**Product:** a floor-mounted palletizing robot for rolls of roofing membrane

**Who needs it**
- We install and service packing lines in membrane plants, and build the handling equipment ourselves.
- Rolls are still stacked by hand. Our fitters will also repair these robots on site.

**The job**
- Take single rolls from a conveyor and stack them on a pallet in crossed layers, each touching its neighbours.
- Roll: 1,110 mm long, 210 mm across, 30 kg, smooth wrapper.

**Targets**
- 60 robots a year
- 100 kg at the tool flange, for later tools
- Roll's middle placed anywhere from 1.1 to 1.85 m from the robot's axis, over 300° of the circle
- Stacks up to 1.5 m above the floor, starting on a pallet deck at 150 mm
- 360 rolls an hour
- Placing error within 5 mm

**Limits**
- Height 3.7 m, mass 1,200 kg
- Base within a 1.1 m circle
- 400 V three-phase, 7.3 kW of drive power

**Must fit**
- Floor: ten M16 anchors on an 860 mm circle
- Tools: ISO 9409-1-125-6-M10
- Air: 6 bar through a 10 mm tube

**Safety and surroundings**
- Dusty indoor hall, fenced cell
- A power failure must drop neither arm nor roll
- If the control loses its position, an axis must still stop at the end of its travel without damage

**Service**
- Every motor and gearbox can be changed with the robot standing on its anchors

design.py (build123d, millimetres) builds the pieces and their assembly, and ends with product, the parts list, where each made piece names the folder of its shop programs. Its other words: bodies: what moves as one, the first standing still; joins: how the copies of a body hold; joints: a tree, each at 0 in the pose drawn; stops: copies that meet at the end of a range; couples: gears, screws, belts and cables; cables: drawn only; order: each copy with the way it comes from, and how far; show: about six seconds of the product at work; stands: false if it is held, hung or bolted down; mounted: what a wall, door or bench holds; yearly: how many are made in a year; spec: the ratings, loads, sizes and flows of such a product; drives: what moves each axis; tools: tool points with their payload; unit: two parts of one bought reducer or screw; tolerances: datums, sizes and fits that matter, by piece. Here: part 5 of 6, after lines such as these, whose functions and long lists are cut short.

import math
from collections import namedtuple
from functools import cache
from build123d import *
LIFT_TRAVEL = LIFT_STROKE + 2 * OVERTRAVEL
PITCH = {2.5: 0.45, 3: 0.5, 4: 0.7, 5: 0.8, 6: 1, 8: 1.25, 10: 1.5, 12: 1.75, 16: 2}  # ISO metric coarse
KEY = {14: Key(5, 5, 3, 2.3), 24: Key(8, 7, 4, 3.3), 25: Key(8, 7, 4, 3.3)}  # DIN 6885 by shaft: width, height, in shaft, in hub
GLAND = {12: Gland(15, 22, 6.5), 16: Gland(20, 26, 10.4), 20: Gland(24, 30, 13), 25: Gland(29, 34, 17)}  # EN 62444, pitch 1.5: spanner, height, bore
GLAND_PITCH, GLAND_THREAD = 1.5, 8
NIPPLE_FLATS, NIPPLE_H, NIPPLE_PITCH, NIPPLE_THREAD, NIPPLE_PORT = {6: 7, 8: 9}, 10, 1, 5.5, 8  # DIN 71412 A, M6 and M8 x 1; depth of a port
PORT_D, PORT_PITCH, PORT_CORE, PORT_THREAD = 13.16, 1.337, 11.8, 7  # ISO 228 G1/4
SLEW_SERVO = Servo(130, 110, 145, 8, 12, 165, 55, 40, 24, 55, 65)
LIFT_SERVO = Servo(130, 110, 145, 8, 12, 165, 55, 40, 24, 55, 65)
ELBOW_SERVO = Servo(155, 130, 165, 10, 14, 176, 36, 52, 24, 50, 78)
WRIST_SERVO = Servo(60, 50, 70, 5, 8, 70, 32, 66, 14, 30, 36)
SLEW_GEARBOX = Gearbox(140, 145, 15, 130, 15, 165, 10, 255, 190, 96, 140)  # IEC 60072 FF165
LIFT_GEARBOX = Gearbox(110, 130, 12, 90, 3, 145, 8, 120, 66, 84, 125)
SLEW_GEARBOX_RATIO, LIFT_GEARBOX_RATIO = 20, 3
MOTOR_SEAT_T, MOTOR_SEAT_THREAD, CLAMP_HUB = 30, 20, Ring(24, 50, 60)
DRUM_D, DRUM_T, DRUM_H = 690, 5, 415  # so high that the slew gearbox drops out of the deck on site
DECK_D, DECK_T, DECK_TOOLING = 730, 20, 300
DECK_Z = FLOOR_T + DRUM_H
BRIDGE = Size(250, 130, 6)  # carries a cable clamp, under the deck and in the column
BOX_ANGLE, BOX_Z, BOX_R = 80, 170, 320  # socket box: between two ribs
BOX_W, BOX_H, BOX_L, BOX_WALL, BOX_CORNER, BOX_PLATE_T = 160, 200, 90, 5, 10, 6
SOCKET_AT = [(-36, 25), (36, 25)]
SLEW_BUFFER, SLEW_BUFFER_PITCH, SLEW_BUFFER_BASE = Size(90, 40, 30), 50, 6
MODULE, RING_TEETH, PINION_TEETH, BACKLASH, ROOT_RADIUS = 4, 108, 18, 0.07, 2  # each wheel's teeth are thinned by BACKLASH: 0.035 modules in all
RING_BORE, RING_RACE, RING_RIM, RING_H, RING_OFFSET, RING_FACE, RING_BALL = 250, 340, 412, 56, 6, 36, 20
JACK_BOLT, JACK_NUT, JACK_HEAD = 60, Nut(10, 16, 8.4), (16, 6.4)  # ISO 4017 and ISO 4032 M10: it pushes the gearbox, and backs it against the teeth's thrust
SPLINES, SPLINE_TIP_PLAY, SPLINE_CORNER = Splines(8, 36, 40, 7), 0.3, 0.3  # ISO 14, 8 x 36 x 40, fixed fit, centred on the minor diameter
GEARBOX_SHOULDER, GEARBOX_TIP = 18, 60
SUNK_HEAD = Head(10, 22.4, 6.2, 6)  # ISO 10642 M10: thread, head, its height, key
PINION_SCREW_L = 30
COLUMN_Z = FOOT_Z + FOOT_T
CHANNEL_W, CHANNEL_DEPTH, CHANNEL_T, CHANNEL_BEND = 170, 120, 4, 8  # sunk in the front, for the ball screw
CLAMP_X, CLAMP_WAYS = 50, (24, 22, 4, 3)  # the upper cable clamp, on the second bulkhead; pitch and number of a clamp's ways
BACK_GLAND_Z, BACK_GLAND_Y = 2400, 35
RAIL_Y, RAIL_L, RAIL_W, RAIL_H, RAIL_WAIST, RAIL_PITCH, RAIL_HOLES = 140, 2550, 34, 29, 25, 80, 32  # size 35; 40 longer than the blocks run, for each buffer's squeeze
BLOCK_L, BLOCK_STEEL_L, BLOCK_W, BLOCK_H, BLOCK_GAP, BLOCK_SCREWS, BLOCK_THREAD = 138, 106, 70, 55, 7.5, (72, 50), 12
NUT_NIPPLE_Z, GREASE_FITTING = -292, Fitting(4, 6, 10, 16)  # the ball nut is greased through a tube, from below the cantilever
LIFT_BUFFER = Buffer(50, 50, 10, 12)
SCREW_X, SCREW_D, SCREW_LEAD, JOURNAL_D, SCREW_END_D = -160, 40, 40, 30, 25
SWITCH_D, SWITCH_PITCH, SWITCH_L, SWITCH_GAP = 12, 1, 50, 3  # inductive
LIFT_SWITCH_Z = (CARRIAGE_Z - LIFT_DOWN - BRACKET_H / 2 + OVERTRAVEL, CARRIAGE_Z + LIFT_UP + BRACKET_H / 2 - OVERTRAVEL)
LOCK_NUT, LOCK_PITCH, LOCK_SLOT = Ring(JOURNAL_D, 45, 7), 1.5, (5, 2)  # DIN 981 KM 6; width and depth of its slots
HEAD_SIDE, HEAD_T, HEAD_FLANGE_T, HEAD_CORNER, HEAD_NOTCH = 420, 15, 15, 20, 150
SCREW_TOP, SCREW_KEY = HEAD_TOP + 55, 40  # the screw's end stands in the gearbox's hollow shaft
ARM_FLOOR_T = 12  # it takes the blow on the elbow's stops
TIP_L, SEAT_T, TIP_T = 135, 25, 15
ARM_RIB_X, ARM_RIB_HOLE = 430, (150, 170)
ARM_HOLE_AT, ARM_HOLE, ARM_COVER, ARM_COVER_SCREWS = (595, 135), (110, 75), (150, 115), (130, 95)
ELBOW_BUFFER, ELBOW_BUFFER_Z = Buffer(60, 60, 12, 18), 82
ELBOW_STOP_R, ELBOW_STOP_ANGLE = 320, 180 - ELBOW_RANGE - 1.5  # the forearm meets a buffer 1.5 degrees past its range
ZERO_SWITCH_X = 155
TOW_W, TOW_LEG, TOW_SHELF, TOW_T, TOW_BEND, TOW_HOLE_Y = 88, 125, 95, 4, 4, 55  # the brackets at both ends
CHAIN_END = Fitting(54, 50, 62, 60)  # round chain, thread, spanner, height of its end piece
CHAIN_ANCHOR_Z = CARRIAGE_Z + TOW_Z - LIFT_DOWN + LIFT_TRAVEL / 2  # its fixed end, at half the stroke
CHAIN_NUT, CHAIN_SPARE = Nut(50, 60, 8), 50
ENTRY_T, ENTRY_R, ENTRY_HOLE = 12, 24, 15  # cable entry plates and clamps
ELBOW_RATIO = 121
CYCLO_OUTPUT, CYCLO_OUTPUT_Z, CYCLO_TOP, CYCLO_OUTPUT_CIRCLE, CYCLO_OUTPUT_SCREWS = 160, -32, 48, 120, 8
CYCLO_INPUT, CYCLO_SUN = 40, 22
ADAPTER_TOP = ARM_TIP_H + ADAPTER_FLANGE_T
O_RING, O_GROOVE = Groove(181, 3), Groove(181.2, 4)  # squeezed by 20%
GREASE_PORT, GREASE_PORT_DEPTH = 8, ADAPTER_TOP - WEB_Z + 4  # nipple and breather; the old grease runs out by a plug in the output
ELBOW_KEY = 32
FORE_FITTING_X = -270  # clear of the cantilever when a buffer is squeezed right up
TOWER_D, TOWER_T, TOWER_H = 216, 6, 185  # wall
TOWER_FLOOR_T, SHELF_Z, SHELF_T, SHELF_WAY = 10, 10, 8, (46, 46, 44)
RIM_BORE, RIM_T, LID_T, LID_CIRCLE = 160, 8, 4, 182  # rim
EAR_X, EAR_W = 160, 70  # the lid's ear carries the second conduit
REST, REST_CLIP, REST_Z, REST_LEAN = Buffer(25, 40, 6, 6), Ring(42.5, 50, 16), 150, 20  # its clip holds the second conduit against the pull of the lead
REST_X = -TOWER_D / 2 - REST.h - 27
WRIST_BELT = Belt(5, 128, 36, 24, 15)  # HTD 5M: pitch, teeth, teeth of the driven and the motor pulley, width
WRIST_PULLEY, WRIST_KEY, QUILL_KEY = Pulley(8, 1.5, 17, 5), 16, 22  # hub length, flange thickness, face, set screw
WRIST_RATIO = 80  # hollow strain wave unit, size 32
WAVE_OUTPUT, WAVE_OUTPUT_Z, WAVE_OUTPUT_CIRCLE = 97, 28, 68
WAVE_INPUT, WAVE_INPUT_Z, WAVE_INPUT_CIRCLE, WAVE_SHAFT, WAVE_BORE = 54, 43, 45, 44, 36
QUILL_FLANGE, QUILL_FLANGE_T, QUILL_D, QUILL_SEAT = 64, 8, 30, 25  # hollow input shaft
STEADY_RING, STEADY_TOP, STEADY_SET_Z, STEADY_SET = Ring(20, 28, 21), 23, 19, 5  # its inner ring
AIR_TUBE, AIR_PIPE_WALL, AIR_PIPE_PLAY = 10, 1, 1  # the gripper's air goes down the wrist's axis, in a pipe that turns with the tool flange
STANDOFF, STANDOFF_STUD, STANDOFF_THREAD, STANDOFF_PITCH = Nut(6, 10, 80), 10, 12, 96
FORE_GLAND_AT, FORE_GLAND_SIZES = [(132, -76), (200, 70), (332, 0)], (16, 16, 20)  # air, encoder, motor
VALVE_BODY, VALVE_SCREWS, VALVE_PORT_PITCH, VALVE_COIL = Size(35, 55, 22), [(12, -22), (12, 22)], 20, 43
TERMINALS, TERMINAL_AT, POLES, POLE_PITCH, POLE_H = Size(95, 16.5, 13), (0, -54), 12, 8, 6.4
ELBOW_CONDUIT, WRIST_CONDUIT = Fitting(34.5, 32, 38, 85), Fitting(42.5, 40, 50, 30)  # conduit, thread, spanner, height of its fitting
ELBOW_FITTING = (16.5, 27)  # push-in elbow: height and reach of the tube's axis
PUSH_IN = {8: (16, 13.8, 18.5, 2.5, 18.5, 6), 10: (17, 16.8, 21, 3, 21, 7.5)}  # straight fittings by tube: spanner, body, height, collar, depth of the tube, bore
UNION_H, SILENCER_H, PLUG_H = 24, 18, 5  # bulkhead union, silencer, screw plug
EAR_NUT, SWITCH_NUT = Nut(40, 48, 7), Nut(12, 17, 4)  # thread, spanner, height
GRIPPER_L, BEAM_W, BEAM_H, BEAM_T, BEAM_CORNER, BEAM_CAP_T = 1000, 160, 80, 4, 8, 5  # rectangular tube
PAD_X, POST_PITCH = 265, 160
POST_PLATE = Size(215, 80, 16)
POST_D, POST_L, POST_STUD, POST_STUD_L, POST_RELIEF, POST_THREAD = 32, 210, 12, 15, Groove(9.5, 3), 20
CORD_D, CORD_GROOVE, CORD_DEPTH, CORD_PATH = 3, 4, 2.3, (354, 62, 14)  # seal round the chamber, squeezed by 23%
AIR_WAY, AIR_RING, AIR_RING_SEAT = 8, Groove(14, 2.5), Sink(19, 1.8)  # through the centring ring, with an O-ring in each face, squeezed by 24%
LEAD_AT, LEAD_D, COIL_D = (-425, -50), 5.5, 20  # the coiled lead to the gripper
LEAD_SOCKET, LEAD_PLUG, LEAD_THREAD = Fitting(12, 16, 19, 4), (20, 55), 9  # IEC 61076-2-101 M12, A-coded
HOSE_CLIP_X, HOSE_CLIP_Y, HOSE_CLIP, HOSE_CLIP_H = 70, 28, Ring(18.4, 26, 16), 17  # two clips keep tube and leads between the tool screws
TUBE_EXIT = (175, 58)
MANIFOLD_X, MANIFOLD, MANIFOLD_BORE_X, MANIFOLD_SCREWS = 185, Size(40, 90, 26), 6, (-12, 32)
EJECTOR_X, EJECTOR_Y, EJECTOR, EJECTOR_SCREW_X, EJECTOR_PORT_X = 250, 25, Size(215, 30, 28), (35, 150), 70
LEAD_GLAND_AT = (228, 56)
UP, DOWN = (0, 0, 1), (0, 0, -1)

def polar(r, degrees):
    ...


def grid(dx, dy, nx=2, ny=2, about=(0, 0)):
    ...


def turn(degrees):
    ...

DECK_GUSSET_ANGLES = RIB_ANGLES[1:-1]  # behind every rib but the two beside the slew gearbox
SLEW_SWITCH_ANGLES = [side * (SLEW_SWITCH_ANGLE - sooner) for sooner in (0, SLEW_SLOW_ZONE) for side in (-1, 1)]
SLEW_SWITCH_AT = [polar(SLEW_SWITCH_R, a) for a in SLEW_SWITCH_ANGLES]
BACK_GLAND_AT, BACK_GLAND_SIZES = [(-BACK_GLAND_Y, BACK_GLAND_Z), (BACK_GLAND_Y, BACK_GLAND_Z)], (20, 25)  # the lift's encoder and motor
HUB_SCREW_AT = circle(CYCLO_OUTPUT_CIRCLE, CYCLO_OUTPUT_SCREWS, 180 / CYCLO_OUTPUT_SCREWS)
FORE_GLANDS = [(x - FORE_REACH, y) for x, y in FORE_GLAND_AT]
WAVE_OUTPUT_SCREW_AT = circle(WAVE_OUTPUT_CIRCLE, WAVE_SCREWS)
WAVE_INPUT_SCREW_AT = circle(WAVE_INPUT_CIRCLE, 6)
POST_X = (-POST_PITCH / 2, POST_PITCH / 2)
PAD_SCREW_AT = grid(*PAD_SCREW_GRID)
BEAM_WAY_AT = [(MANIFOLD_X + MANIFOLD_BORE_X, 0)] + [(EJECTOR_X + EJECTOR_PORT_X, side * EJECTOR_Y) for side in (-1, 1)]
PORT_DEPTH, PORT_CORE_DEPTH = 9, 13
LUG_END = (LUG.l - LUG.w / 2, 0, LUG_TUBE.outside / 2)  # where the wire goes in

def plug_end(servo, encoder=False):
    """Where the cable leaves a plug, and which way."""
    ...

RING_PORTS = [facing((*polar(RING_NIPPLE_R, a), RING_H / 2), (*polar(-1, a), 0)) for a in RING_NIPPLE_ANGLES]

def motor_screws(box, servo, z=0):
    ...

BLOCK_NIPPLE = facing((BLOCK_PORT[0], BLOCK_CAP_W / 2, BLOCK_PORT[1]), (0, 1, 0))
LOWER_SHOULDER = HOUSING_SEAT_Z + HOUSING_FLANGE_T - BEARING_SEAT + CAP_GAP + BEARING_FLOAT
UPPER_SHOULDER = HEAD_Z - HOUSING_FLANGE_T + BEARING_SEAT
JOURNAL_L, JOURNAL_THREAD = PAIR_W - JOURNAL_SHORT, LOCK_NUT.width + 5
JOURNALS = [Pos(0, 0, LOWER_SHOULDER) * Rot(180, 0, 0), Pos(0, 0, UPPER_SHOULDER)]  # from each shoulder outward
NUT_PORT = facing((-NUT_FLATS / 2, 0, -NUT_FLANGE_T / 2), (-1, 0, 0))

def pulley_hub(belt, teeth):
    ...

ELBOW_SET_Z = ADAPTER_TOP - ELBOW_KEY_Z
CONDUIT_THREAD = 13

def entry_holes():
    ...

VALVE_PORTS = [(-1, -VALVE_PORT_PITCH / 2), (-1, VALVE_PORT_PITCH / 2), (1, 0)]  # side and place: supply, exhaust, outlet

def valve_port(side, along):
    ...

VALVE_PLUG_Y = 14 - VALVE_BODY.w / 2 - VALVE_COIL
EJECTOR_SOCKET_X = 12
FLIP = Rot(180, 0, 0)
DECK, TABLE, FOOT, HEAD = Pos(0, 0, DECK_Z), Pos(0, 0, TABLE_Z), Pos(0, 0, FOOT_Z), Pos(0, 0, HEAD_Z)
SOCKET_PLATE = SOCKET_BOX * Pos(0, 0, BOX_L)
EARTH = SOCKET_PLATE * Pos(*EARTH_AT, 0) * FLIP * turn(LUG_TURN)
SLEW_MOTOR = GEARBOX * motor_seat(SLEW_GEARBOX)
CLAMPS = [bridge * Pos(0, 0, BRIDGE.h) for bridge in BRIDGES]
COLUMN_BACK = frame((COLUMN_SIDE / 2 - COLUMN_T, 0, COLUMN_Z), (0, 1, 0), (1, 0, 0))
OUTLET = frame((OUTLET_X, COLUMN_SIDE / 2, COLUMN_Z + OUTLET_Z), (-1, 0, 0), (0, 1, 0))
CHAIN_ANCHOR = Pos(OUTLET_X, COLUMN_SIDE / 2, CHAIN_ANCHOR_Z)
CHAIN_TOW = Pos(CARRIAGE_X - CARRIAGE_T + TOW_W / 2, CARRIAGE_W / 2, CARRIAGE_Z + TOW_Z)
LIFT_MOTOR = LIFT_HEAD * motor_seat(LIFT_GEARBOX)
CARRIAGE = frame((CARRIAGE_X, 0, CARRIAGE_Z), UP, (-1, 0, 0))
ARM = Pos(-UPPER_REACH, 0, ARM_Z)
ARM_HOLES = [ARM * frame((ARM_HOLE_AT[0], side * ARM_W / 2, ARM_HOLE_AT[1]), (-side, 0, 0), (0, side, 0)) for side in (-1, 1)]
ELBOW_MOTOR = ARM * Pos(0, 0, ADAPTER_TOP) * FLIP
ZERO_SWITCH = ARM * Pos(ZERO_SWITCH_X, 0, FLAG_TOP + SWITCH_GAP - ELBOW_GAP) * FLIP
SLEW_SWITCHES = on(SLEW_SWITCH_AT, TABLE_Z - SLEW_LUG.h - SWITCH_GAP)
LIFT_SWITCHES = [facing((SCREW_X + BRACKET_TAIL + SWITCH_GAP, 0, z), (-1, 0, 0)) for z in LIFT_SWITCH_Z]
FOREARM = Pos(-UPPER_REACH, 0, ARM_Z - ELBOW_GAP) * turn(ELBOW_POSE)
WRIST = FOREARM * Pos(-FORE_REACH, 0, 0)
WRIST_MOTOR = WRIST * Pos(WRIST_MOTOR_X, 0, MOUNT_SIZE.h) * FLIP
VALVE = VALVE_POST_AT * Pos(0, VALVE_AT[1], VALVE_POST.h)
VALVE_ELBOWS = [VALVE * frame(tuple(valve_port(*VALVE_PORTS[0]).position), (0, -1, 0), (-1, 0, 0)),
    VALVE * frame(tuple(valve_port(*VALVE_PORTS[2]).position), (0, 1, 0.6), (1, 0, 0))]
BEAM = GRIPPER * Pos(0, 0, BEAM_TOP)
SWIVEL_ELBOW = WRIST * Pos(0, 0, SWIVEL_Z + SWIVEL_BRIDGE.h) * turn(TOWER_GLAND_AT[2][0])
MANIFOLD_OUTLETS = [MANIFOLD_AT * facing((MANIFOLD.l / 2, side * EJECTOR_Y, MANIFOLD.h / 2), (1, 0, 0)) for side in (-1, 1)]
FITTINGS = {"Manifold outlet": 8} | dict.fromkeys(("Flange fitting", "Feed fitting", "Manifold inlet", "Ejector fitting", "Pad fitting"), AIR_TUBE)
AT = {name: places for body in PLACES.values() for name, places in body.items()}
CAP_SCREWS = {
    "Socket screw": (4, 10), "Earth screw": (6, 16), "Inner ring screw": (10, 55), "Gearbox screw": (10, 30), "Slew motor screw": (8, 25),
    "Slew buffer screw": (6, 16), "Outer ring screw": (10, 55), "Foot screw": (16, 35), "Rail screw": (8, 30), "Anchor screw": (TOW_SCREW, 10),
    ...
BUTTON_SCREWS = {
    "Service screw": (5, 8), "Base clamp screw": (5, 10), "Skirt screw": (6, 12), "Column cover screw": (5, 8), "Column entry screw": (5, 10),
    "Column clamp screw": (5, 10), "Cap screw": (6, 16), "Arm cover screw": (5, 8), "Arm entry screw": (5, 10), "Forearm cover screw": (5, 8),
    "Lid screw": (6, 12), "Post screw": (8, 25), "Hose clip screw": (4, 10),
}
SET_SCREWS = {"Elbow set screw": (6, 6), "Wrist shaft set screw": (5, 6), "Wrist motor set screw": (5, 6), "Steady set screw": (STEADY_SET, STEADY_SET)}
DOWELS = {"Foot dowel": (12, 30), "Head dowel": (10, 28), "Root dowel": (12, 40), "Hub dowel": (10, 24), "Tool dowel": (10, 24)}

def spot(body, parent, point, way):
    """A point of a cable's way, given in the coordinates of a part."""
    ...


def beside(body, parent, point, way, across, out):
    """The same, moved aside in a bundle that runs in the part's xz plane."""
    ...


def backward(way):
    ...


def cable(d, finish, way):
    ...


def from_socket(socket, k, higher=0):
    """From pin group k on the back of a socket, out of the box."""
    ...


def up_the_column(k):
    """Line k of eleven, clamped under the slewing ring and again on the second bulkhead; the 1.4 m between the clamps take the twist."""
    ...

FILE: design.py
def to_plug(body, motor, servo, encoder):
    return backward([spot(body, motor, *plug_end(servo, encoder))])


CHAIN_R = (CHAIN_ANCHOR.position.X - CHAIN_TOW.position.X) / 2
CHAIN_LOW = (CHAIN_ANCHOR.position.Z + CHAIN_TOW.position.Z - LIFT_TRAVEL / 2 - CHAIN_SPARE) / 2 - CHAIN_END.h - CHAIN_ANCHOR_Z  # middle of its bend
CHAIN_WAY = [("column", CHAIN_ANCHOR, (0, TOW_HOLE_Y, -CHAIN_END.h), DOWN), ("column", CHAIN_ANCHOR, (0, TOW_HOLE_Y, CHAIN_LOW), DOWN),
             ("column", CHAIN_ANCHOR, (-CHAIN_R, TOW_HOLE_Y, CHAIN_LOW - CHAIN_R), (-1, 0, 0)),
             ("arm", CHAIN_TOW, (0, TOW_HOLE_Y, -CHAIN_END.h - 60), UP), ("arm", CHAIN_TOW, (0, TOW_HOLE_Y, -CHAIN_END.h), UP)]
ROOF_FITTING = AT["Roof fitting"][0]
ELBOW_ARCH = [("arm", ROOF_FITTING, (0, 0, ELBOW_CONDUIT.h), UP), ("arm", ARM, (140, 0, 455), (-0.62, 0, 0.78)),
    ("arm", ARM, (-40, -25, 526), (-1, -0.3, 0)),
              ("forearm", FOREARM, (-255, 20, 410), (-0.05, -0.05, -1)), ("forearm", FOREARM, (FORE_FITTING_X, 0, ELBOW_CONDUIT.h), DOWN)]
REST_WAY = (-math.sin(math.radians(REST_LEAN)), 0, -math.cos(math.radians(REST_LEAN)))
WRIST_ARCH = [("forearm", WRIST, (EAR_X, 0, TOWER_H + LID_T + WRIST_CONDUIT.h), UP), ("forearm", WRIST, (40, 0, 328), (-1, 0, 0)),
              *[("forearm", WRIST, (REST_X + s * REST_WAY[0], 0, REST_Z + s * REST_WAY[2]), REST_WAY) for s in (-25, 92)]]
# The coiled lead is 0.4 m long when closed, and opens to 1.6 m with 10 N. A whole turn of the wrist lays it loosely round tower and barrel,
# which takes 1.1 m. It carries signals only; the ear's fitting and the plug grip its straight ends.
COIL_WAY = [WRIST_ARCH[-1], ("gripper", BEAM, (LEAD_AT[0] + 95, -62, 165), (-0.66, 0.14, -0.74)),
    ("gripper", AT["Lead plug"][0], (0, 0, LEAD_PLUG[1]), DOWN)]
LANE_Z = BEAM_T - BEAM_H + HOSE_CLIP_H  # the clips' axis, in the beam


def to_the_arm(k):
    """Strand k of seven: out of the column, through the drag chain, into the cantilever as far as its rib."""
    u, v = entry_holes()[k]
    across, out = v * 0.55, -u * 0.55
    bend = TOW_HOLE_Y + across - ENTRY_T
    return [*up_the_column(k), spot("column", OUTLET, (u, v, -20), UP), spot("column", OUTLET, (u, v, ENTRY_T), UP),
            spot("column", OUTLET, (u, v - bend, ENTRY_T + bend), (0, -1, 0)),
            beside("column", CHAIN_ANCHOR, (0, TOW_HOLE_Y, 40), DOWN, across, -out), *[beside(*p, across, -out) for p in CHAIN_WAY],
            beside("arm", CHAIN_TOW, (0, TOW_HOLE_Y, 20), UP, across, -out),
            beside("arm", CHAIN_TOW, (-90, TOW_HOLE_Y + 20, 100), (-1, 0, 0), across, -out),
            spot("arm", ARM_HOLES[1], (u, v, ENTRY_T + 10), DOWN), spot("arm", ARM_HOLES[1], (u, v, -15), DOWN),
            spot("arm", ARM, (ARM_RIB_X, -u, ARM_HOLE_AT[1] + v - 20), (-1, 0, 0))]

def to_the_elbow_motor(k, encoder):
    gland, plug = AT["Roof gland"][encoder], plug_end(ELBOW_SERVO, encoder)[0]
    bend = (plug[0] + 50 + 25 * encoder, (-30, 30)[encoder], ADAPTER_TOP - plug[2] - 25 - 25 * encoder)
    return [*to_the_arm(k), spot("arm", gland, (0, 0, -25), UP), spot("arm", gland, (0, 0, GLAND[20].h + 3), UP),
            spot("arm", ARM, bend, (-0.7, (0.4, -0.4)[encoder], 0.7)), *to_plug("arm", ELBOW_MOTOR, ELBOW_SERVO, encoder)]


def to_the_forearm(k, quarter, y):
    """On through the conduit over the elbow, and along the forearm at y."""
    across, out = polar(7.5, 45 + 90 * quarter)
    return [*to_the_arm(k), beside("arm", ROOF_FITTING, (0, 0, -25), UP, across, out), *[beside(*p, across, out) for p in ELBOW_ARCH],
            beside("forearm", FOREARM, (FORE_FITTING_X, 0, -20), DOWN, across, out),
            spot("forearm", FOREARM, (-ELBOW_STOP_R, 0.3 * y, -68), (-1, y / 200, -0.3)),
            spot("forearm", FOREARM, (-ELBOW_STOP_R - 160, y, -75), (-1, 0, 0))]


def up_through(gland, y, lead=70):
    return [spot("forearm", WRIST, (FORE_GLAND_AT[gland][0] + lead, y, -75), (-1, 0, 0)),
        *[spot("forearm", FOREARM, (*FORE_GLANDS[gland], z), UP) for z in (-12, GLAND[FORE_GLAND_SIZES[gland]].h)]]


def through_clips(way, aside, up=0):
    """Along the beam between the tool screws, toward +x or -x."""
    ends = HOSE_CLIP_X + HOSE_CLIP.width / 2
    return [spot("gripper", BEAM, (way * x, HOSE_CLIP_Y + aside, LANE_Z + up), (way, 0, 0)) for x in (-ends, ends)]


def on_terminals(x, way):
    """A cable's end."""
    return spot("forearm", WRIST, (TERMINAL_AT[0] + x, TERMINAL_AT[1], SHELF_Z + SHELF_T + TERMINALS.h), way)


def out_of_tower(gland):
    return [spot("forearm", AT["Tower gland"][gland], (0, 0, z), UP) for z in (-18, GLAND[16].h)]


def ejector_lead(k):
    side, gland = (-1, 1)[k], AT["Lead gland"][k]
    return [spot("gripper", AT["Lead socket"][0], (0, 2.5 * side, -GLAND_THREAD), DOWN),
            spot("gripper", BEAM, (LEAD_AT[0] + 50, LEAD_AT[1] + 4 * side, LANE_Z - 3.5 * side), (1, 0.1, 0)), *through_clips(1, -4.5, -3.5 * side),
            spot("gripper", BEAM, ((135, 150)[k], (-8, 12)[k], (-28, -36)[k]), ((1, -0.7, 0.2), (1, 0.3, 0.6))[k]),
            spot("gripper", BEAM, (LEAD_GLAND_AT[0] - 22, 48 * side, -26), (1, 0.4 * side, 0)), spot("gripper", gland, (0, 0, -GLAND_THREAD), UP),
            spot("gripper", gland, (0, 0, GLAND[12].h + 6), UP),
            spot("gripper", BEAM, (EJECTOR_X - 5, 40 * side, EJECTOR.h + 26), (1, -side, 0)),
            spot("gripper", AT["Ejector"][k], (EJECTOR_SOCKET_X, 0, EJECTOR.h + 6), DOWN)]


def mouth(tube):
    return 0, 0, sum(PUSH_IN[tube][2:4])


def vacuum_tube(k):
    """The far ejector serves the outer pad, and the near one the pad below it."""
    side, gland = (-1, 1)[k], AT["Tube gland"][k]
    across = through_clips(-1, 4) if side < 0 else [spot("gripper", BEAM, (245, 15, -46), (-0.5, 0.8, 0.3))]
    return [spot("gripper", AT["Ejector fitting"][1 - k], mouth(AIR_TUBE), UP),
            spot("gripper", BEAM, (EJECTOR_X + EJECTOR_PORT_X - 38, (28, -20)[k], -62), (-1, (0.05, 0.35)[k], 0)), *across,
            spot("gripper", BEAM, (side * TUBE_EXIT[0] + 36, TUBE_EXIT[1] - 10, -37), (-1, 0.35, 0)),
            spot("gripper", gland, (0, 0, -GLAND_THREAD), UP), spot("gripper", gland, (0, 0, GLAND[16].h), UP),
            spot("gripper", BEAM, (side * (PAD_X - 45), 35, -170), (0.6 * side, -0.3, -0.75)),
            spot("gripper", AT["Pad fitting"][k], mouth(AIR_TUBE), DOWN)]


def lift_cable(k, encoder):
    gland, (x, _, z) = AT["Column gland" if encoder else "Lift gland"][0], plug_end(LIFT_SERVO, encoder)[0]
    return [*up_the_column(k), spot("column", COLUMN_BACK, (BACK_GLAND_AT[1 - encoder][0], BACK_GLAND_Z - 150, -100), (0, 1, 0)),
        *[spot("column", gland, (0, 0, out), UP) for out in (-20, GLAND[25].h)],
        spot("column", HEAD, (HEAD_SIDE / 2 + 90, 120 - 70 * encoder, -40), (0, 0.5, 1)),
        spot("column", LIFT_MOTOR, (x + 70 - 20 * encoder, 0, z - 70 + 20 * encoder), UP), *to_plug("column", LIFT_MOTOR, LIFT_SERVO, encoder)]


def switch_cable(k):
    """The lower switch's lead turns over above the clamp, and hangs down inside the column."""
    x, y = grid(*CLAMP_WAYS)[9 + k]
    over = [spot("column", CLAMPS[1], (x, y - 35, 60), (0, -1, 0)), spot("column", CLAMPS[1], (x - 20, -BRIDGE.w / 2 - 30, 0), DOWN)] * (k == 0)
    return [*up_the_column(9 + k), *over, spot("column", Pos(), (0, (-95, 0)[k], LIFT_SWITCH_Z[k] + (150, -150)[k]), (DOWN, UP)[k]),
        spot("column", LIFT_SWITCHES[k], (0, 0, -SWITCH_L), UP)]


def slew_switch_cable(k):
    """Round the inner edges of the gussets, above the slew motor."""
    slow, side = divmod(k, 2)
    passed = [a for a in DECK_GUSSET_ANGLES if BOX_ANGLE < a < SLEW_SWITCH_ANGLES[k] % 360]
    return [*from_socket(1, 8 + side, 6 * slow), *[spot("base", turn(a), (175 + 15 * side, 0, DECK_Z - 110 + 10 * slow), (0, 1, 0)) for a in passed],
        spot("base", SLEW_SWITCHES[k], (0, 0, -SWITCH_L), UP)]


def slew_cable(socket, encoder):
    return [*from_socket(socket, 0), *to_plug("base", SLEW_MOTOR, SLEW_SERVO, encoder)]


ELBOW_MOUTH = ((ELBOW_FITTING[1], 0, ELBOW_FITTING[0]), (1, 0, 0))
POWER, ENCODER, SIGNAL, AIR = "black rubber", "black plastic", "dark grey plastic", "#e8e4da plastic"

# The controller has a cabinet of its own, with isolator, 25 A breaker and a fuse for each drive; its cables plug into the two sockets on the base.
# The robot needs no board. The power socket has the pins, so that the live side, the cable's plug, has the shrouded contacts.
# 400 V three-phase, from the cabinet's four servo drives through the power socket (690 V and 500 V modules, and earth):
#   on 40 A contacts: slew motor 2.3 kW, 6 A, 15 A peak, 4 x 1.5 mm2; lift motor 3.1 kW, 9 A, 22 A peak, 4 x 2.5 mm2;
#   on 16 A contacts: elbow motor 1.5 kW, 4 A, 12 A peak, 4 x 1.5 mm2; wrist motor 0.4 kW, 1.3 A, 4 A peak, 4 x 0.75 mm2.
#   Each of these cables has a pair for the motor's thermistor and a pair for its brake, on 10 A contacts.
#   A 6 mm2 wire joins the socket's earth contact to the earth screw, on a spot left bare of paint; base, column, cantilever and forearm are each earthed by their motor's earth core.
# 24 V DC, 5 A, fused, from the cabinet's supply:
#   through the power socket: slew brake 0.9 A, lift brake 0.9 A, elbow brake 0.8 A, wrist brake 0.3 A, each from its drive's brake output through the safety relay;
#   through the signal socket (61 of its 72 pins, 10 A): the slew's two limit and two slow-down switches, two lift limit switches and the
#   elbow's zero switch, which also sees its slow-down flags, 10 mA each, to PLC inputs;
#   a 12-core cable to the terminal strip in the wrist tower: by a 2-core lead the air valve (0.13 A), and by the coiled 8-core lead and its M12 plug
#   two ejectors (0.2 A each on a shared pair; suck, blow off and vacuum switch of each).
# 5 V, 0.2 A each, from the drives through the signal socket: four absolute encoders, each on a screened cable of its own.
# The stop buttons on cabinet and fence open a two-channel safety relay: the drives brake to rest, and a second later it takes their torque off
# and closes the four brakes, which also close when the mains or a drive fail.
# The air valve is open and the ejectors suck when they are without current, so a stop drops nothing.
# Air, 6 to 7 bar, 220 L/min: inlet, 10 mm tube, valve, rotary joint, pipe down the wrist's axis, centring ring, manifold, two ejectors.
# 10 mm tubes take the vacuum to the pads, and nothing throttles it on the way to the cells, so each ejector's switch reads its pad's grip:
# an open pad gives -0.2 bar, and the arm lifts only when both read -0.55 bar, which is 1.9 kN at the least. Before each pick both must read open.
# Eight cells, 426 cm2 in all, hold 2.5 kN at -0.6 bar: 8.6 times the 30 kg roll. Sideways the saddles hold 1.15 kN, against 0.52 kN
# with slew and elbow at full speed. Heavier loads need another gripper.
CABLES = [
    cable(5, "#9db82e plastic", [spot("base", SOCKET_PLATE, (SOCKET_AT[0][0], SOCKET_AT[0][1] - 39, BOX_PLATE_T), DOWN),
        spot("base", SOCKET_PLATE, (-12, -22, -24), (1, -0.5, 0)),
                                 spot("base", EARTH, LUG_END, (-1, 0, 0))]),
    cable(12.5, POWER, slew_cable(0, False)),
    cable(7, ENCODER, slew_cable(1, True)),
    cable(14, POWER, from_socket(0, 2) + lift_cable(7, False)),
    cable(7, ENCODER, from_socket(1, 1) + lift_cable(8, True)),
    *[cable(4, SIGNAL, from_socket(1, 2 + k) + switch_cable(k)) for k in (0, 1)],
    *[cable(4, SIGNAL, slew_switch_cable(k)) for k in range(len(SLEW_SWITCHES))],
    cable(4, SIGNAL, from_socket(1, 4) + to_the_arm(0) + [spot("arm", ARM, (ZERO_SWITCH_X + 50, 0, 85), (-1, 0, 0)),
        spot("arm", ZERO_SWITCH, (0, 0, -SWITCH_L), UP)]),
    cable(12.5, POWER, from_socket(0, 4) + to_the_elbow_motor(1, False)),
    cable(7, ENCODER, from_socket(1, 5) + to_the_elbow_motor(4, True)),
    cable(10.5, POWER, from_socket(0, 6) + to_the_forearm(2, 0, 0) + up_through(2, 0) + to_plug("forearm", WRIST_MOTOR, WRIST_SERVO, False)),
    cable(7, ENCODER, from_socket(1, 6) + to_the_forearm(3, 1, 70) + up_through(1, 70) + to_plug("forearm", WRIST_MOTOR, WRIST_SERVO, True)),
    cable(8, SIGNAL, from_socket(1, 7) + to_the_forearm(5, 2, 46) + [
        spot("forearm", WRIST, (TOWER_D / 2, SHELF_WAY[1], -75), (-1, 0, 0)), spot("forearm", WRIST, (*SHELF_WAY[:2], SHELF_Z - 10), UP),
        spot("forearm", WRIST, (*SHELF_WAY[:2], SHELF_Z + 30), UP),
        spot("forearm", WRIST, (18, -16, 84), (-0.6, -1, 0)), on_terminals(-2.5 * POLE_PITCH, DOWN)]),
    cable(5, SIGNAL, [on_terminals(4.5 * POLE_PITCH, UP), spot("forearm", WRIST, (56, -30, 60), (0.3, 1, 0)), *out_of_tower(0),
                      spot("forearm", VALVE, (VALVE_BODY.l / 2 + 31, VALVE_PLUG_Y, VALVE_BODY.h + 25), (-1, 0, 0)),
                      spot("forearm", VALVE, (VALVE_BODY.l / 2 + 2, VALVE_PLUG_Y, VALVE_BODY.h - 1), DOWN)]),
    cable(LEAD_D, AIR, [on_terminals(0.5 * POLE_PITCH, UP), spot("forearm", WRIST, (55, -45, 88), (0.5, 0.8, 0.3)), *out_of_tower(1),
                        spot("forearm", WRIST, (EAR_X, 0, TOWER_H - 6), UP), *[spot(*p) for p in WRIST_ARCH + COIL_WAY[1:]]]),
    *[cable(4.5, SIGNAL, ejector_lead(k)) for k in (0, 1)],
    cable(AIR_TUBE, AIR, [spot("base", AT["Air inlet"][0], (0, 0, z), DOWN)
        for z in (-UNION_H, -BOX_L - 30)] + to_the_forearm(6, 3, -70) + up_through(0,
        -74) + backward([spot("forearm", VALVE_ELBOWS[0], *ELBOW_MOUTH)])),
    cable(AIR_TUBE, AIR, [spot("forearm", VALVE_ELBOWS[1], *ELBOW_MOUTH), spot("forearm", WRIST, (175, -50, 150), (-0.1, -1, 0.1)),
                          *backward([spot("forearm", SWIVEL_ELBOW, *ELBOW_MOUTH), *out_of_tower(2)])]),
    cable(AIR_TUBE, AIR, [spot("gripper", AT["Feed fitting"][0], mouth(AIR_TUBE), UP), spot("gripper", BEAM, (*polar(38, -30), -62), (*polar(1, -30), 0)),
                          spot("gripper", BEAM, (BEAM_WAY_AT[0][0] - 38, -12, -62), (1, 0.3, 0)),
                          spot("gripper", AT["Manifold inlet"][0], mouth(AIR_TUBE), DOWN)]),
    *[cable(8, AIR, [spot("gripper", MANIFOLD_OUTLETS[k], mouth(8), UP), spot("gripper", AT["Ejector"][k], (0, 0, MANIFOLD.h / 2), (1, 0, 0))])
    for k in (0, 1)],
    *[cable(AIR_TUBE, AIR, vacuum_tube(k)) for k in (0, 1)],
    cable(CHAIN_END.d, "black plastic", [spot(*p) for p in CHAIN_WAY]),  # round, closed drag chain
    cable(ELBOW_CONDUIT.d, "black plastic", [spot(*p) for p in ELBOW_ARCH]),  # conduits
    cable(WRIST_CONDUIT.d, "black plastic", [spot(*p) for p in WRIST_ARCH]),
    cable(COIL_D, AIR, [spot(*p) for p in COIL_WAY]),
    cable(GREASE_FITTING.d, AIR, [spot("arm", AT["Grease fitting"][0], (0, 0, GREASE_FITTING.h), UP),
        *[spot("arm", CARRIAGE, (z, 0, -34), (-1, 0, 0)) for z in (-60, NUT_NIPPLE_Z + 20)],
        spot("arm", AT["Grease fitting"][1], (0, 0, GREASE_FITTING.h), DOWN)]),
]

# ================================================================ pieces
YELLOW, WHITE, BLACK = "#e6ab3a paint", "#ece7de paint", "#232122 paint"
S235, S355, DC01, C45, ALUMINIUM = "mild steel S235", "structural steel S355", "steel DC01", "steel C45", "aluminium 6061-T6"
MADE = {
    (S235, BLACK): ["Floor ring", "Base drum", "Base rib", "Deck gusset", "Base deck", "Base bridge", "Socket box", "Socket plate", "Chain anchor", "Tow bracket"],
    (S355, BLACK): ["Slew stop"],
    (DC01, BLACK): ["Service cover"],
    (S235, WHITE): ["Turntable", "Foot flange", "Near side", "Far side", "Column back", "Screw channel", "Bulkhead", "Column bridge", "Head flange",
                    "Rail strip", "Head plate", "Gripper plate", "Gripper beam", "Post plate"],
    (S355, WHITE): ["Slew lug"],
    (C45, WHITE): ["Pad post"],
    (DC01, WHITE): ["Skirt", "Column cover", "Arm cover"],
    (S235, YELLOW): ["Root flange", "Arm side", "Arm roof", "Arm rib", "Tip wall", "Elbow seat", "Tip plate", "Arm nose", "Elbow stop", "Stop gusset",
                     "Forearm tube", "Forearm rib", "Forearm hub", "Forearm cap", "Zero flag", "Wrist tower", "Tower floor", "Tower shelf", "Tower rim",
                     "Tower lid", "Wrist barrel", "Valve post", "Slow flag"],
    (S355, YELLOW): ["Arm floor"],
    (DC01, YELLOW): ["Forearm cover"],
    (S355, "blackened steel"): ["Carriage", "Nut bracket"],
    (S235, "blackened steel"): ["Wrist motor plate"],
    (C45, "blackened steel"): ["Pinion washer", "Bearing housing", "Floating housing", "Bearing cap", "Wrist shaft", "Tool flange", "Centring ring"],
    ("case-hardening steel 16MnCr5", "steel"): ["Slew pinion"],
    (ALUMINIUM, YELLOW): ["Motor adapter"],
    (ALUMINIUM, "#e9e7e2 anodised aluminium"): ["Pad body", "Pad face"],
    (ALUMINIUM, "black anodised aluminium"): ["Air manifold"],
    (ALUMINIUM, "aluminium"): ["Air pipe", "Swivel bridge"],
    ("foam", "dark grey foam"): ["Pad foam"],
}
PIECES = {name: {"folder": name.lower().replace(" ", "_"), "material": material, "finish": finish} for (material, finish), names in MADE.items()
    for name in names}
PIECES["Chain anchor"]["folder"] = PIECES["Tow bracket"]["folder"] = "chain_bracket"
PIECES["Base bridge"]["folder"] = PIECES["Column bridge"]["folder"] = "cable_bridge"


def thread(d, start, end, male=False, pitch=None):
    return {"male": male, "d": d, "pitch": pitch or PITCH[d], "from": list(start), "to": list(end)}


def threads(points, d, z0, z1):
    return [thread(d, (x, y, z0), (x, y, z1)) for x, y in points]


def stud(d, length, pitch=None):
    return [thread(d, (0, 0, 0), (0, 0, -length), True, pitch)]


def bought(title, material, finish, grams, **more):
    return {"bought": title, "material": material, "finish": finish, "grams": grams, **more}


def unit(title, parts):
    """The parts of one bought unit: name, material, finish, grams, threads."""
    return {name: bought(title, material, finish, grams, **({"threads": more[0]} if more else {})) for name, material, finish, grams, *more in parts}


def servo_unit(joint, title, finish, grams):
    parts = [("motor", "aluminium", finish), ("motor shaft", "steel C45", "bright steel"), ("encoder", "aluminium", BLACK),
        ("brake", "steel", finish)]
    return unit(title, [(f"{joint} {part}", material, look, weight) for (part, material, look), weight in zip(parts, grams)])


def pulley_piece(belt, teeth, pulley, bore, grams):
    tapped_hole = thread(pulley.screw, (bore / 2 + KEY[bore].in_hub, 0, pulley.hub / 2), (pulley_hub(belt, teeth) / 2, 0, pulley.hub / 2))
    return bought(f"timing pulley HTD {belt.pitch}M, {teeth} teeth, {belt.width} mm belt, bore {bore}, keyway", "aluminium 6061", "aluminium",
        grams, threads=[tapped_hole])


def gland_piece(d):
    return bought(f"nylon cable gland M{d} x 1.5, IP68", "pa6", "black plastic", d // 2, threads=stud(d, GLAND_THREAD, GLAND_PITCH))


def fitting_piece(title, size, finish, grams):
    return bought(f"{title} {size.d} mm, M{size.thread} x 1.5", "pa6", finish, grams, threads=stud(size.thread, CONDUIT_THREAD, GLAND_PITCH))


def nut_piece(nut, pitch, grams):
    return bought(f"hexagon lock nut M{nut.d} x {pitch}, {nut.flats} across flats", "brass", "nickel", grams,
        threads=[thread(nut.d, (0, 0, 0), (0, 0, nut.h), pitch=pitch)])


def buffer_piece(size, grams, rating=""):
    return bought(f"polyurethane buffer {size.d} x {size.h}{rating} with M{size.stud} steel stud", "rubber", "black rubber", grams, threads=stud(*size[2:]))


def key_piece(shaft, length):
    return bought(f"parallel key DIN6885 A {KEY[shaft].w} x {KEY[shaft].h} x {length}, steel C45", "steel C45", "bright steel",
        round(KEY[shaft].w * KEY[shaft].h * length / 135))


def port_piece(title, grams, finish="nickel"):
    return bought(title, "brass", finish, grams, threads=stud(PORT_D, PORT_THREAD, PORT_PITCH))


def port(place, depth, d=PORT_D, pitch=PORT_PITCH):
    return thread(d, place.position, (place * Pos(0, 0, -depth)).position, pitch=pitch)


def grease_port(place, d):
    return port(place, NIPPLE_PORT, d, NIPPLE_PITCH)


def grease_piece(title, d, grams):
    return bought(f"{title} M{d} x {NIPPLE_PITCH}", "zinc steel", "zinc steel", grams, threads=stud(d, NIPPLE_THREAD, NIPPLE_PITCH))


def motor_threads(box, servo):
    return [port(place, MOTOR_SEAT_THREAD, servo.screw, PITCH[servo.screw]) for place in motor_screws(box, servo)]


SWITCH_PIECE = bought("inductive proximity switch M12 x 1, 24 V, PNP, 4 mm, with lead", "brass", "nickel", 30,
    threads=[thread(SWITCH_D, (0, 0, 0), (0, 0, 8 - SWITCH_L), True, SWITCH_PITCH)])
ENTRY_PIECE = bought("split cable entry plate with strain relief, 7 ways, 150 x 115, IP65", "pa6", "black plastic", 150)
PIECES |= {name: {"bought": f"{standard} M{d}x{length}"}
    for standard, table in (("ISO4762", CAP_SCREWS), ("ISO7380", BUTTON_SCREWS), ("ISO4026", SET_SCREWS)) for name, (d, length) in table.items()}
PIECES |= {name: {"bought": f"ISO2338 {d}x{length}"} for name, (d, length) in DOWELS.items()}
PIECES |= {
    "Pinion screw": {"bought": f"ISO10642 M{SUNK_HEAD.d}x{PINION_SCREW_L}"}, "Mesh bolt": {"bought": f"ISO4017 M{JACK_NUT.d}x{JACK_BOLT}"},
    "Mesh nut": {"bought": f"ISO4032 M{JACK_NUT.d}"}, "Foot washer": {"bought": "ISO7089 M16"}, "Mount washer": {"bought": "ISO7089 M5"},
    "Root washer": {"bought": "ISO7089 M16", "finish": YELLOW}, "Earth nut": {"bought": "ISO4032 M6"},
    "Earth washer": bought("spring lock washer M6, DIN 127 B, 6.1 x 11.8 x 1.6", "zinc steel", "zinc steel", 0.86),
    "Earth lug": bought("bare ring terminal 6 mm2, M6", "copper, tinned", "tin", 2.1),
    **dict.fromkeys(("Adapter O-ring", "Reducer O-ring"), {"bought": f"ORING {O_RING.d}x{O_RING.w}"}),
    "Pad seal": bought(f"O-ring cord {CORD_D} mm, nbr, vulcanised to a ring 808 long", "rubber", "black rubber", 7),
    **servo_unit("Slew", "AC servo motor 2.3 kW, 400 V, 14.6 N m, 1500 rpm, 130 frame, PTC thermal protector, spring-applied 24 V brake 24 N m, 17-bit multi-turn absolute encoder", BLACK, (9000, 2600, 500, 2400)),
    **servo_unit("Lift", "AC servo motor 3.1 kW, 400 V, 10 N m, 3000 rpm, 130 frame, PTC thermal protector, spring-applied 24 V brake 24 N m, 17-bit multi-turn absolute encoder", BLACK, (9000, 2600, 500, 2400)),
    **servo_unit("Elbow", "AC servo motor 1.5 kW, 400 V, 4.8 N m, 3000 rpm, 155 frame, PTC thermal protector, spring-applied 24 V brake 12 N m, 17-bit multi-turn absolute encoder", BLACK, (8500, 2800, 600, 1800)),
    **servo_unit("Wrist", "AC servo motor 0.4 kW, 400 V, 1.27 N m, 3000 rpm, 5000 rpm top speed, 60 frame, high-inertia rotor, PTC thermal protector, spring-applied 24 V brake 1.3 N m, 17-bit multi-turn absolute encoder", "aluminium", (900, 480, 200, 450)),
    **unit(f"four-point slewing ring {RING_BORE} x 440 x {RING_H}, sealed, external gear module {MODULE}, {RING_TEETH} hardened teeth, 28 kN m", [
        ("Slewing ring inner", "alloy steel", "grey steel", 15500, [grease_port(place, GREASE_PORT) for place in RING_PORTS]),
        ("Slewing ring outer", "alloy steel", "grey steel", 19000)]),
    **unit(f"right-angle planetary gearbox 142 frame, {SLEW_GEARBOX_RATIO} to 1, 540 N m, 5 arcmin, taper roller output for 14 kN radial and 20 kN peak, "
        f"splined shaft ISO 14 {SPLINES.teeth} x {SPLINES.minor} x {SPLINES.major}, clamp hub", [
        ("Slew gearbox", "alloy steel", "grey steel", 15500, motor_threads(SLEW_GEARBOX, SLEW_SERVO)),
        ("Gearbox output", "alloy steel", "bright steel", 4700, threads([(0, 0)], SUNK_HEAD.d, GEARBOX_TIP, GEARBOX_TIP - 24)),
        ("Gearbox input", "alloy steel", "bright steel", 800)]),
    **unit(f"right-angle bevel gearbox 110 frame, {LIFT_GEARBOX_RATIO} to 1, 120 N m, keyed hollow shaft {SCREW_END_D}, clamp hub", [
        ("Lift gearbox", "aluminium", "grey paint", 5000, motor_threads(LIFT_GEARBOX, LIFT_SERVO)),
        ("Lift gearbox output", "alloy steel", "bright steel", 1450),
        ("Lift gearbox input", "alloy steel", "bright steel", 750)]),
    **unit(f"ball screw and nut {SCREW_D} x {SCREW_LEAD}, thread {UPPER_SHOULDER - LOWER_SHOULDER:.0f} long, 39 kN, ends machined, with wipers", [
        ("Ball screw", "bearing steel", "bright steel", 23500,
        [thread(JOURNAL_D, *[(journal * Pos(0, 0, JOURNAL_L + z)).position for z in (0, JOURNAL_THREAD)], True, LOCK_PITCH) for journal in JOURNALS]),
        ("Ball nut", "bearing steel", "grey steel", 2300, [grease_port(NUT_PORT, GREASE_FITTING.thread)])]),
    **unit(f"cycloidal reducer size 125, {ELBOW_RATIO} to 1, 1225 N m, tilting moment 3430 N m, with its main bearings and input gear", [
        ("Elbow reducer", "alloy steel", YELLOW, 2800),
        ("Elbow output", "alloy steel", "grey steel", 11100,
        threads(HUB_SCREW_AT, 12, CYCLO_OUTPUT_Z, CYCLO_OUTPUT_Z + 22) + [port(Pos(0, 0, CYCLO_OUTPUT_Z) * FLIP, PORT_DEPTH)]),
        ("Elbow input gear", "alloy steel", "bright steel", 700,
        [thread(6, (ELBOW_SERVO.shaft / 2 + KEY[24].in_hub, 0, ELBOW_SET_Z), (CYCLO_INPUT / 2, 0, ELBOW_SET_Z))])]),
    **unit(f"strain wave reducer, sealed hollow unit size 32 with crossed roller output, {WRIST_RATIO} to 1, 118 N m, tilting moment 580 N m", [
        ("Wrist reducer", "alloy steel", "grey steel", 2900),
        ("Wrist output", "bearing steel", "bright steel", 950, threads(WAVE_OUTPUT_SCREW_AT, 5, WAVE_OUTPUT_Z, WAVE_OUTPUT_Z - 12)),
        ("Wave generator", "alloy steel", "bright steel", 550, threads(WAVE_INPUT_SCREW_AT, 4, -WAVE_INPUT_Z, 9 - WAVE_INPUT_Z))]),
    **unit("angular contact ball bearing 7206 B 2RS, 30 x 62 x 16, ground for pairing with a light preload",
        [("Thrust bearing outer", "bearing steel", "ground steel", 100), ("Thrust bearing inner", "bearing steel", "ground steel", 100)]),
    **unit("two-bolt flange unit KFL004 with sealed self-aligning ball bearing, bore 20", [
        ("Steady bearing", "zinc", "grey steel", 130), ("Steady bearing inner", "bearing steel", "ground steel", 60,
            [thread(STEADY_SET, (STEADY_RING.bore / 2, 0, STEADY_SET_Z), (STEADY_RING.outside / 2, 0, STEADY_SET_Z))])]),
    **unit("pneumatic solenoid valve 3/2, G1/4, 24 V DC 3 W, open at rest", [
        ("Air valve", "aluminium", "aluminium", 85, [port(valve_port(*p), PORT_THREAD + 1) for p in VALVE_PORTS]),
        ("Valve coil", "copper", "black plastic", 95)]),
    "Rail": bought(f"profile rail size 35, {RAIL_L} long", "bearing steel", "ground steel", 15800),
    "Guide block": bought("guide block size 35, long, 60.2 kN, with wipers", "bearing steel", "blackened steel", 1920,
        threads=threads(grid(*BLOCK_SCREWS), 8, BLOCK_H, BLOCK_H - BLOCK_THREAD) + [grease_port(BLOCK_NIPPLE, 6)]),
    "Lock nut": bought("bearing lock nut KM 6, M30 x 1.5, DIN 981", "steel", "blackened steel", 45,
        threads=[thread(JOURNAL_D, (0, 0, 0), (0, 0, LOCK_NUT.width), pitch=LOCK_PITCH)]),
    "Tab washer": bought("tab washer MB 6, 30 x 49 x 1.25, DIN 5406", "steel", "bright steel", 8),
    "Wrist belt": bought("timing belt HTD 5M, 15 wide, endless, 640 long, 128 teeth", "rubber", "black rubber", 35, flexible=True),
    "Wrist shaft pulley": pulley_piece(WRIST_BELT, WRIST_BELT.driven, WRIST_PULLEY, QUILL_SEAT, 125),
    "Wrist motor pulley": pulley_piece(WRIST_BELT, WRIST_BELT.driver, WRIST_PULLEY, WRIST_SERVO.shaft, 60),
    "Screw key": key_piece(SCREW_END_D, SCREW_KEY),
    "Elbow key": key_piece(ELBOW_SERVO.shaft, ELBOW_KEY),
    "Wrist shaft key": key_piece(QUILL_SEAT, QUILL_KEY),
    "Wrist motor key": key_piece(WRIST_SERVO.shaft, WRIST_KEY),
    "Seal washer": bought("soft copper washer for M8, 14 x 1", "copper", "copper", 1),
    "Input seal": bought("rotary shaft seal 40 x 62 x 7, type A, nbr", "rubber", "black rubber", 27),
    "Slew buffer": bought(f"polyurethane buffer block {SLEW_BUFFER.l} x {SLEW_BUFFER.w} x {SLEW_BUFFER.h} on a steel plate, 95 Shore A, 105 J", "rubber",
        "black rubber", 220),
    "Elbow buffer": buffer_piece(ELBOW_BUFFER, 330, ", 90 Shore A, 220 J,"),
    **dict.fromkeys(("Block nipple", "Nut nipple"), grease_piece("grease nipple DIN 71412 A,", 6, 2.5)),
    **dict.fromkeys(("Ring nipple", "Elbow nipple"), grease_piece("grease nipple DIN 71412 A,", GREASE_PORT, 4)),
    "Elbow breather": grease_piece("breather plug with relief valve,", GREASE_PORT, 10),
    "Grease fitting": grease_piece(f"push-in fitting for a {GREASE_FITTING.d} mm grease tube,", GREASE_FITTING.thread, 8),
    "Lift buffer": buffer_piece(LIFT_BUFFER, 150),
    "Slew switch": SWITCH_PIECE, "Lift switch": SWITCH_PIECE, "Zero switch": SWITCH_PIECE,
    **dict.fromkeys(("Slew switch nut", "Lift switch nut", "Zero switch nut"), nut_piece(SWITCH_NUT, SWITCH_PITCH, 5)),
    **dict.fromkeys(("Fixed end nut", "Moving end nut"), nut_piece(CHAIN_NUT, GLAND_PITCH, 75)),
    "Ear nut": nut_piece(EAR_NUT, GLAND_PITCH, 45),
    "Power socket": bought("heavy-duty bulkhead socket size 16B, modular, with male pins: 8 of 40 A 690 V, 8 of 16 A 500 V, 17 of 10 A, and earth",
        "aluminium", "grey paint", 290),
    "Signal socket": bought("heavy-duty bulkhead socket size 16B, 72 pins, 250 V 10 A", "aluminium", "grey paint", 260),
    "Air inlet": bought("push-in bulkhead union, 10 mm tube, M20 x 1.5, 10 bar", "brass", "nickel", 70, threads=stud(20, UNION_H, GLAND_PITCH)),
    "Column entry plate": ENTRY_PIECE, "Arm entry plate": ENTRY_PIECE,

    **dict.fromkeys(("Base clamp", "Column clamp"), bought("split cable clamp plate with strain relief, 12 ways, 150 x 115", "pa6", "black plastic", 140)),
    **dict.fromkeys(("Column gland", "Roof gland", "Wrist gland"), gland_piece(20)),
    "Lift gland": gland_piece(25),
    "Hose clip": bought(f"hose clip {HOSE_CLIP.bore:.0f} mm with M4 brass insert", "pa6", "black plastic", 8, threads=threads([(0, 0)], 4, 0, 7.5)),
    "Lead socket": bought("panel connector M12 A with 8 pins and leads, front mount M16 x 1.5, 30 V, 2 A", "brass", "nickel", 20,
        threads=stud(LEAD_SOCKET.thread, GLAND_THREAD, GLAND_PITCH)
        + [thread(LEAD_SOCKET.d, (0, 0, LEAD_SOCKET.h), (0, 0, LEAD_SOCKET.h + LEAD_THREAD), True, 1)]),
    "Lead plug": bought("straight cable connector M12 A with 8 contacts and a cable grip, 30 V, 2 A", "pa6", "#ece7de plastic", 23,
        threads=[thread(LEAD_SOCKET.d, (0, 0, 0), (0, 0, LEAD_THREAD + 1), pitch=1)]),
    "Bridge standoff": bought(f"male-female hexagon standoff M{STANDOFF.d} x {STANDOFF.h} + {STANDOFF_STUD}, {STANDOFF.flats} across flats, brass", "brass",
        "brass", 58, threads=stud(STANDOFF.d, STANDOFF_STUD) + threads([(0, 0)], STANDOFF.d, STANDOFF.h, STANDOFF.h - STANDOFF_THREAD)),
    **unit(f"rotary push-in joint G1/4, {AIR_TUBE} mm tube, straight, with clamping collet and ball bearings, 10 bar, 300 rpm", [
        ("Air swivel", "brass", "nickel", 55, stud(PORT_D, PORT_THREAD, PORT_PITCH)), ("Air swivel spindle", "brass", "nickel", 35)]),
    "Air O-ring": {"bought": f"ORING {AIR_RING.d}x{AIR_RING.w}"},
    "Beam cap": bought(f"ribbed plug for rectangular tube {BEAM_W} x {BEAM_H}", "HDPE", "#ece7de plastic", 85),
    **dict.fromkeys(("Forearm gland", "Tower gland"), gland_piece(16)),
    "Tube gland": gland_piece(16) | {"finish": "light grey plastic"},
    "Lead gland": gland_piece(12),
    **dict.fromkeys(("Fixed chain end", "Moving chain end"), fitting_piece("end piece of a round drag chain", CHAIN_END, "black plastic", 80)),
    **dict.fromkeys(("Roof fitting", "Forearm fitting"), fitting_piece("swivel fitting for corrugated conduit", ELBOW_CONDUIT, "grey plastic", 55)),
    "Ear fitting": fitting_piece("swivel fitting with strain relief for corrugated conduit", WRIST_CONDUIT, "black plastic", 40),
    "Conduit rest": bought(f"clip for corrugated conduit {REST_CLIP.bore} mm, on a post with M{REST.stud} steel stud", "pa6", "black plastic", 30,
        threads=stud(REST.stud, REST.stud_l)),
    "Terminal strip": bought("terminal strip, 12 poles, 2.5 mm2, 450 V, 24 A", "pa6", "white plastic", 27),
    **dict.fromkeys(("Valve elbow", "Swivel elbow"), port_piece("push-in elbow G1/4, 10 mm tube, swivelling, 10 bar", 24)),
    "Valve silencer": port_piece("sintered silencer G1/4", 14, "brass"),
    **dict.fromkeys(("Manifold plug", "Drain plug"), port_piece("screw plug G1/4 with seal", 14)),
    "Ejector": bought("multi-stage vacuum ejector, 290 L/min, -94 kPa, with 24 V suck and blow-off valves, check valve, filter and vacuum switch",
        "aluminium", "black plastic", 380,
                      threads=[port(Pos(EJECTOR_PORT_X, 0, 0) * FLIP, PORT_DEPTH)]),
    "Roll": bought("roll of roofing membrane, the load", "card", "#aaa39c plastic", 30000, prop=True),
}
for name, tube in FITTINGS.items():
    PIECES[name] = port_piece(f"push-in pneumatic fitting G1/4, {tube} mm tube, straight, with clamping collet, 10 bar", {8: 22.3, 10: 28.4}[tube])
    PIECES[f"{name} collar"] = bought(PIECES[name]["bought"], "pom", "black plastic", {8: 0.42, 10: 0.6}[tube])
PIECES["Screw channel"]["threads"] = [thread(SWITCH_D, (0, 0, z - COLUMN_Z), (CHANNEL_T, 0, z - COLUMN_Z), pitch=SWITCH_PITCH) for z in LIFT_SWITCH_Z]
PIECES["Arm floor"]["threads"] = [thread(SWITCH_D, (ZERO_SWITCH_X - TIP_L, 0, 0), (ZERO_SWITCH_X - TIP_L, 0, ARM_FLOOR_T), pitch=SWITCH_PITCH)]
PIECES["Base deck"]["threads"] = [thread(SWITCH_D, (x, y, 0), (x, y, DECK_T), pitch=SWITCH_PITCH) for x, y in SLEW_SWITCH_AT]
PIECES["Root screw"]["finish"] = YELLOW
PIECES["Pad post"]["threads"] = [thread(POST_STUD, (0, 0, POST_L + POST_RELIEF.w), (0, 0, POST_L + POST_STUD_L), True)]
PIECES["Post plate"]["threads"] = threads([(x, 0) for x in POST_X], POST_STUD, 0, POST_PLATE.h)


# ================================================================ joins and order of assembly
def named(*names):
    """Copies by name: "Rail" stands for all rails, "Rail-2" for one."""
    return [copy for name in names for copy in ([f"{name}-{k + 1}" for k in range(len(AT[name]))] if name in AT else [name])]


def joined(kind, name, *others):
    return [[a, b, kind] for a in named(name) for b in named(*others)]


def pairwise(kind, names, others):
    return [[a, b, kind] for a, b in zip(named(*names), named(*others))]


def axis_of(copy, way=UP):
    name, number = copy.rsplit("-", 1)
    place = AT[name][int(number) - 1]
    return [round(v, 4) for v in (place * Pos(*way)).position - place.position]


def put(names, way=None, travel=0):
    return [{"put": named(*names.split(", ")), **({"from": list(way), "travel": travel} if way else {})}]


def along(names, travel=60, way=UP):
    """Each copy comes in along a direction of its own; parallel ones share a step."""
    steps = {}
    for copy in named(*names.split(", ")):
        steps.setdefault(tuple(axis_of(copy, way)), []).append(copy)
    return [{"put": together, "from": list(heading), "travel": travel} for heading, together in steps.items()]


def group(name, *steps):
    return [{"group": name, "steps": [step for some in steps for step in some]}]


def each(*steps):
    return [step for some in steps for step in some]


X, Y, LEFT = (1, 0, 0), (0, 1, 0), (-1, 0, 0)
FORE_BACK = axis_of("Forearm tube-1", X)

# All welds are MAG fillet or butt welds. Weldments are stress relieved before their seats are cut.
JOINS = each(
    joined("weld", "Base drum", "Floor ring", "Base deck", "Base rib", "Socket box"), joined("weld", "Base rib", "Floor ring"),
    joined("weld", "Deck gusset", "Base drum", "Base deck"),
    joined("weld", "Base deck", "Slew stop", "Base bridge"), joined("weld", "Socket plate", "Socket box"), joined("weld", "Slew lug", "Turntable"),
    joined("weld", "Near side", "Screw channel", "Column back", "Bulkhead", "Foot flange", "Head flange", "Rail strip-1", "Rail strip-2"),
    joined("weld", "Far side", "Screw channel", "Column back", "Bulkhead", "Foot flange", "Head flange", "Rail strip-3", "Rail strip-4"),
    joined("weld", "Screw channel", "Bulkhead", "Foot flange"), joined("weld", "Column back", "Foot flange", "Head flange"),
    joined("weld", "Column bridge", "Bulkhead-2"), pairwise("weld", ["Stop gusset"], ["Elbow stop"]),
    joined("weld", "Arm side", "Root flange", "Arm floor", "Arm roof", "Arm rib", "Tip wall", "Elbow seat", "Tip plate", "Arm nose"),
    joined("weld", "Arm floor", "Root flange", "Elbow seat", "Arm rib", "Elbow stop", "Stop gusset"), joined("weld", "Arm roof", "Root flange", "Tip wall"),
    joined("weld", "Arm nose", "Elbow seat", "Tip plate"), joined("weld", "Tip wall", "Elbow seat", "Tip plate"),
    joined("weld", "Forearm tube", "Forearm rib", "Forearm hub", "Forearm cap", "Wrist tower", "Valve post", "Slow flag"),
    joined("weld", "Zero flag", "Forearm cap"),
    joined("weld", "Wrist tower", "Tower floor", "Tower shelf", "Tower rim"), joined("weld", "Wrist barrel", "Tower floor"),
    joined("weld", "Gripper beam", "Gripper plate", "Post plate"),
    joined("press", "Foot dowel", "Turntable"), joined("press", "Head dowel", "Head flange"), joined("press", "Root dowel", "Carriage"),
    joined("press", "Hub dowel", "Forearm hub"), joined("press", "Tool dowel", "Gripper plate"), joined("press", "Input seal", "Motor adapter"),
    joined("press", "Beam cap", "Gripper beam"),
    joined("clamp", "Slew motor shaft", "Gearbox input"), joined("clamp", "Lift motor shaft", "Lift gearbox input"),
    joined("clamp", "Air pipe", "Flange fitting", "Air swivel spindle"),  # by the collets of the push-in fittings
    pairwise("glue", ["Pad foam"], ["Pad face"]),
)


def face_screws():
    """They are brought in under the beam from either side."""
    rows = {side: [name for name, (_, y) in zip(named("Face screw"), 2 * PAD_SCREW_AT) if y * side > 0] for side in (-1, 1)}
    return [{"put": row, "path": [[0, 0, 30], [60 * v for v in axis_of("Pad body-1", (0, side, 0))]]} for side, row in rows.items()]


def bearing_unit(k):
    rings = [f"Thrust bearing outer-{n}, Thrust bearing inner-{n}" for n in (2 * k - 1, 2 * k)]
    screws = ", ".join(f"Cap screw-{n}" for n in range(4 * k - 3, 4 * k + 1))
    housing = ("Floating housing-1", "Bearing housing-1")[k - 1]
    way = axis_of(housing)
    return group(f"bearing unit {k}", put(housing), put(rings[0], way, 50), put(rings[1], way, 50), along(f"Bearing cap-{k}", 30), along(screws, 30))


def housing_screws(k):
    return along(", ".join(f"Housing screw-{n}" for n in range(4 * k - 3, 4 * k + 1)))


def at_once(group_name, way, travel):
    return [{"put": [f"@{group_name}"], "from": list(way), "travel": travel}]


# Each weldment is machined and coated before the first part is screwed to it; its group runs straight on
ORDER = each(
    group("slew drive", put("Slew gearbox, Gearbox output, Gearbox input"), put("Slew motor, Slew brake, Slew encoder, Slew motor shaft", LEFT, 70),
          along("Slew motor screw", 280)),
    group("base",
          put("Floor ring"), put("Base drum", UP, 50), along("Socket box", 120), along("Socket plate", 30), along("Base rib", 100, X),
          put("Deck gusset", UP, DRUM_H), put("Base deck", UP, 50), put("Slew stop", UP, 60), put("Base bridge", DOWN, DECK_Z),
          at_once("slew drive", DOWN, DECK_Z + GEARBOX_TIP + 10), along("Gearbox screw")),
    [{"put": ["@base"]}],
    along("Slew pinion"), along("Pinion washer"), along("Pinion screw"), along("Slew buffer", 30), along("Slew buffer screw", 40),
    along("Slew switch", 70, DOWN), along("Slew switch nut", 40),
    group("mesh bolt", put("Mesh bolt"), along("Mesh nut", 70, DOWN)), at_once("mesh bolt", X, 70),
    along("Base clamp"), along("Base clamp screw"),
    along("Power socket, Signal socket, Air inlet, Earth screw"), along("Earth lug", 150), along("Earth washer", 150), along("Earth nut", 150),
    along("Socket screw"), along("Service cover", 100, X), along("Service screw"),
    group("turntable", put("Turntable"), put("Slew lug", DOWN, 60), put("Slewing ring inner, Slewing ring outer", DOWN, 60), along("Outer ring screw", 80),
          along("Ring nipple", 20)),
    at_once("turntable", UP, 100), along("Inner ring screw", 100), along("Foot dowel"),
    along("Skirt", 100, X), along("Skirt screw"),
    group("column",
          put("Near side"), put("Bulkhead", Y, 450), put("Column bridge", UP, 30), put("Screw channel", LEFT, 200), put("Far side", Y, 200),
          put("Column back", X, 50), put("Foot flange", DOWN, 50), put("Head flange", UP, 50),
          put("Rail strip", LEFT, 50), put("Rail", LEFT, 60), along("Rail screw"), put("Guide block-1, Guide block-2", UP, 1640),
          put("Guide block-3, Guide block-4", UP, 1140), along("Block nipple", 20),
          along("Lift switch", 160), along("Lift switch nut", 130), along("Column clamp", 1320), along("Column clamp screw", 30)),
    at_once("column", UP, 100), along("Foot washer"), along("Foot screw"),
    bearing_unit(1),
    group("ball screw", put("Ball screw, Ball nut"), put("Nut bracket", UP, 1350), along("Nut screw"), along("Grease fitting-1", 20),
          at_once("bearing unit 1", DOWN, 80), along("Tab washer-1", 40), along("Lock nut-1", 40)),
    [{"put": ["@ball screw"], "path": [[0, 0, 25], [-300, 0, 0]]}], housing_screws(1), along("Lift buffer-1"),
    bearing_unit(2), at_once("bearing unit 2", UP, 150), along("Tab washer-2", 100), along("Lock nut-2", 100),
    along("Head dowel"), put("Head plate", UP, 150), along("Head screw"), housing_screws(2), along("Lift buffer-2"), along("Screw key", 30),
    group("lift drive", put("Lift gearbox, Lift gearbox output, Lift gearbox input"), put("Lift motor, Lift brake, Lift encoder, Lift motor shaft", X, 70),
          along("Lift motor screw", 280)),
    at_once("lift drive", UP, 80), along("Lift gearbox screw", 140),
    group("carriage", put("Carriage"), along("Grease fitting-2, Nut nipple", 20)), at_once("carriage", LEFT, 60),
    along("Block screw"), along("Bracket screw"), along("Root dowel"),
    group("cantilever",
          put("Arm side-1"), put("Root flange", X, 50), put("Arm floor", Y, 300), put("Elbow seat", DOWN, 50), put("Arm rib", Y, 300),
          put("Tip wall", Y, 300), put("Arm side-2", Y, 50),
          put("Tip plate", LEFT, 300), put("Arm nose", LEFT, 160), along("Arm roof"), put("Elbow stop", DOWN, 50), put("Stop gusset", DOWN, 50)),
    at_once("cantilever", LEFT, 60), along("Root washer"), along("Root screw"), along("Elbow buffer", 30), along("Zero switch"), along("Zero switch nut"),
    group("elbow reducer", put("Elbow reducer, Elbow output"), put("Reducer O-ring", UP, 70), along("Drain plug", 20)),
    at_once("elbow reducer", DOWN, 100), along("Reducer screw"),
    group("adapter", put("Motor adapter"), put("Input seal", UP, 120), put("Adapter O-ring", DOWN, 30)), at_once("adapter", UP, 200),
    along("Adapter screw"), along("Elbow nipple, Elbow breather", 20),
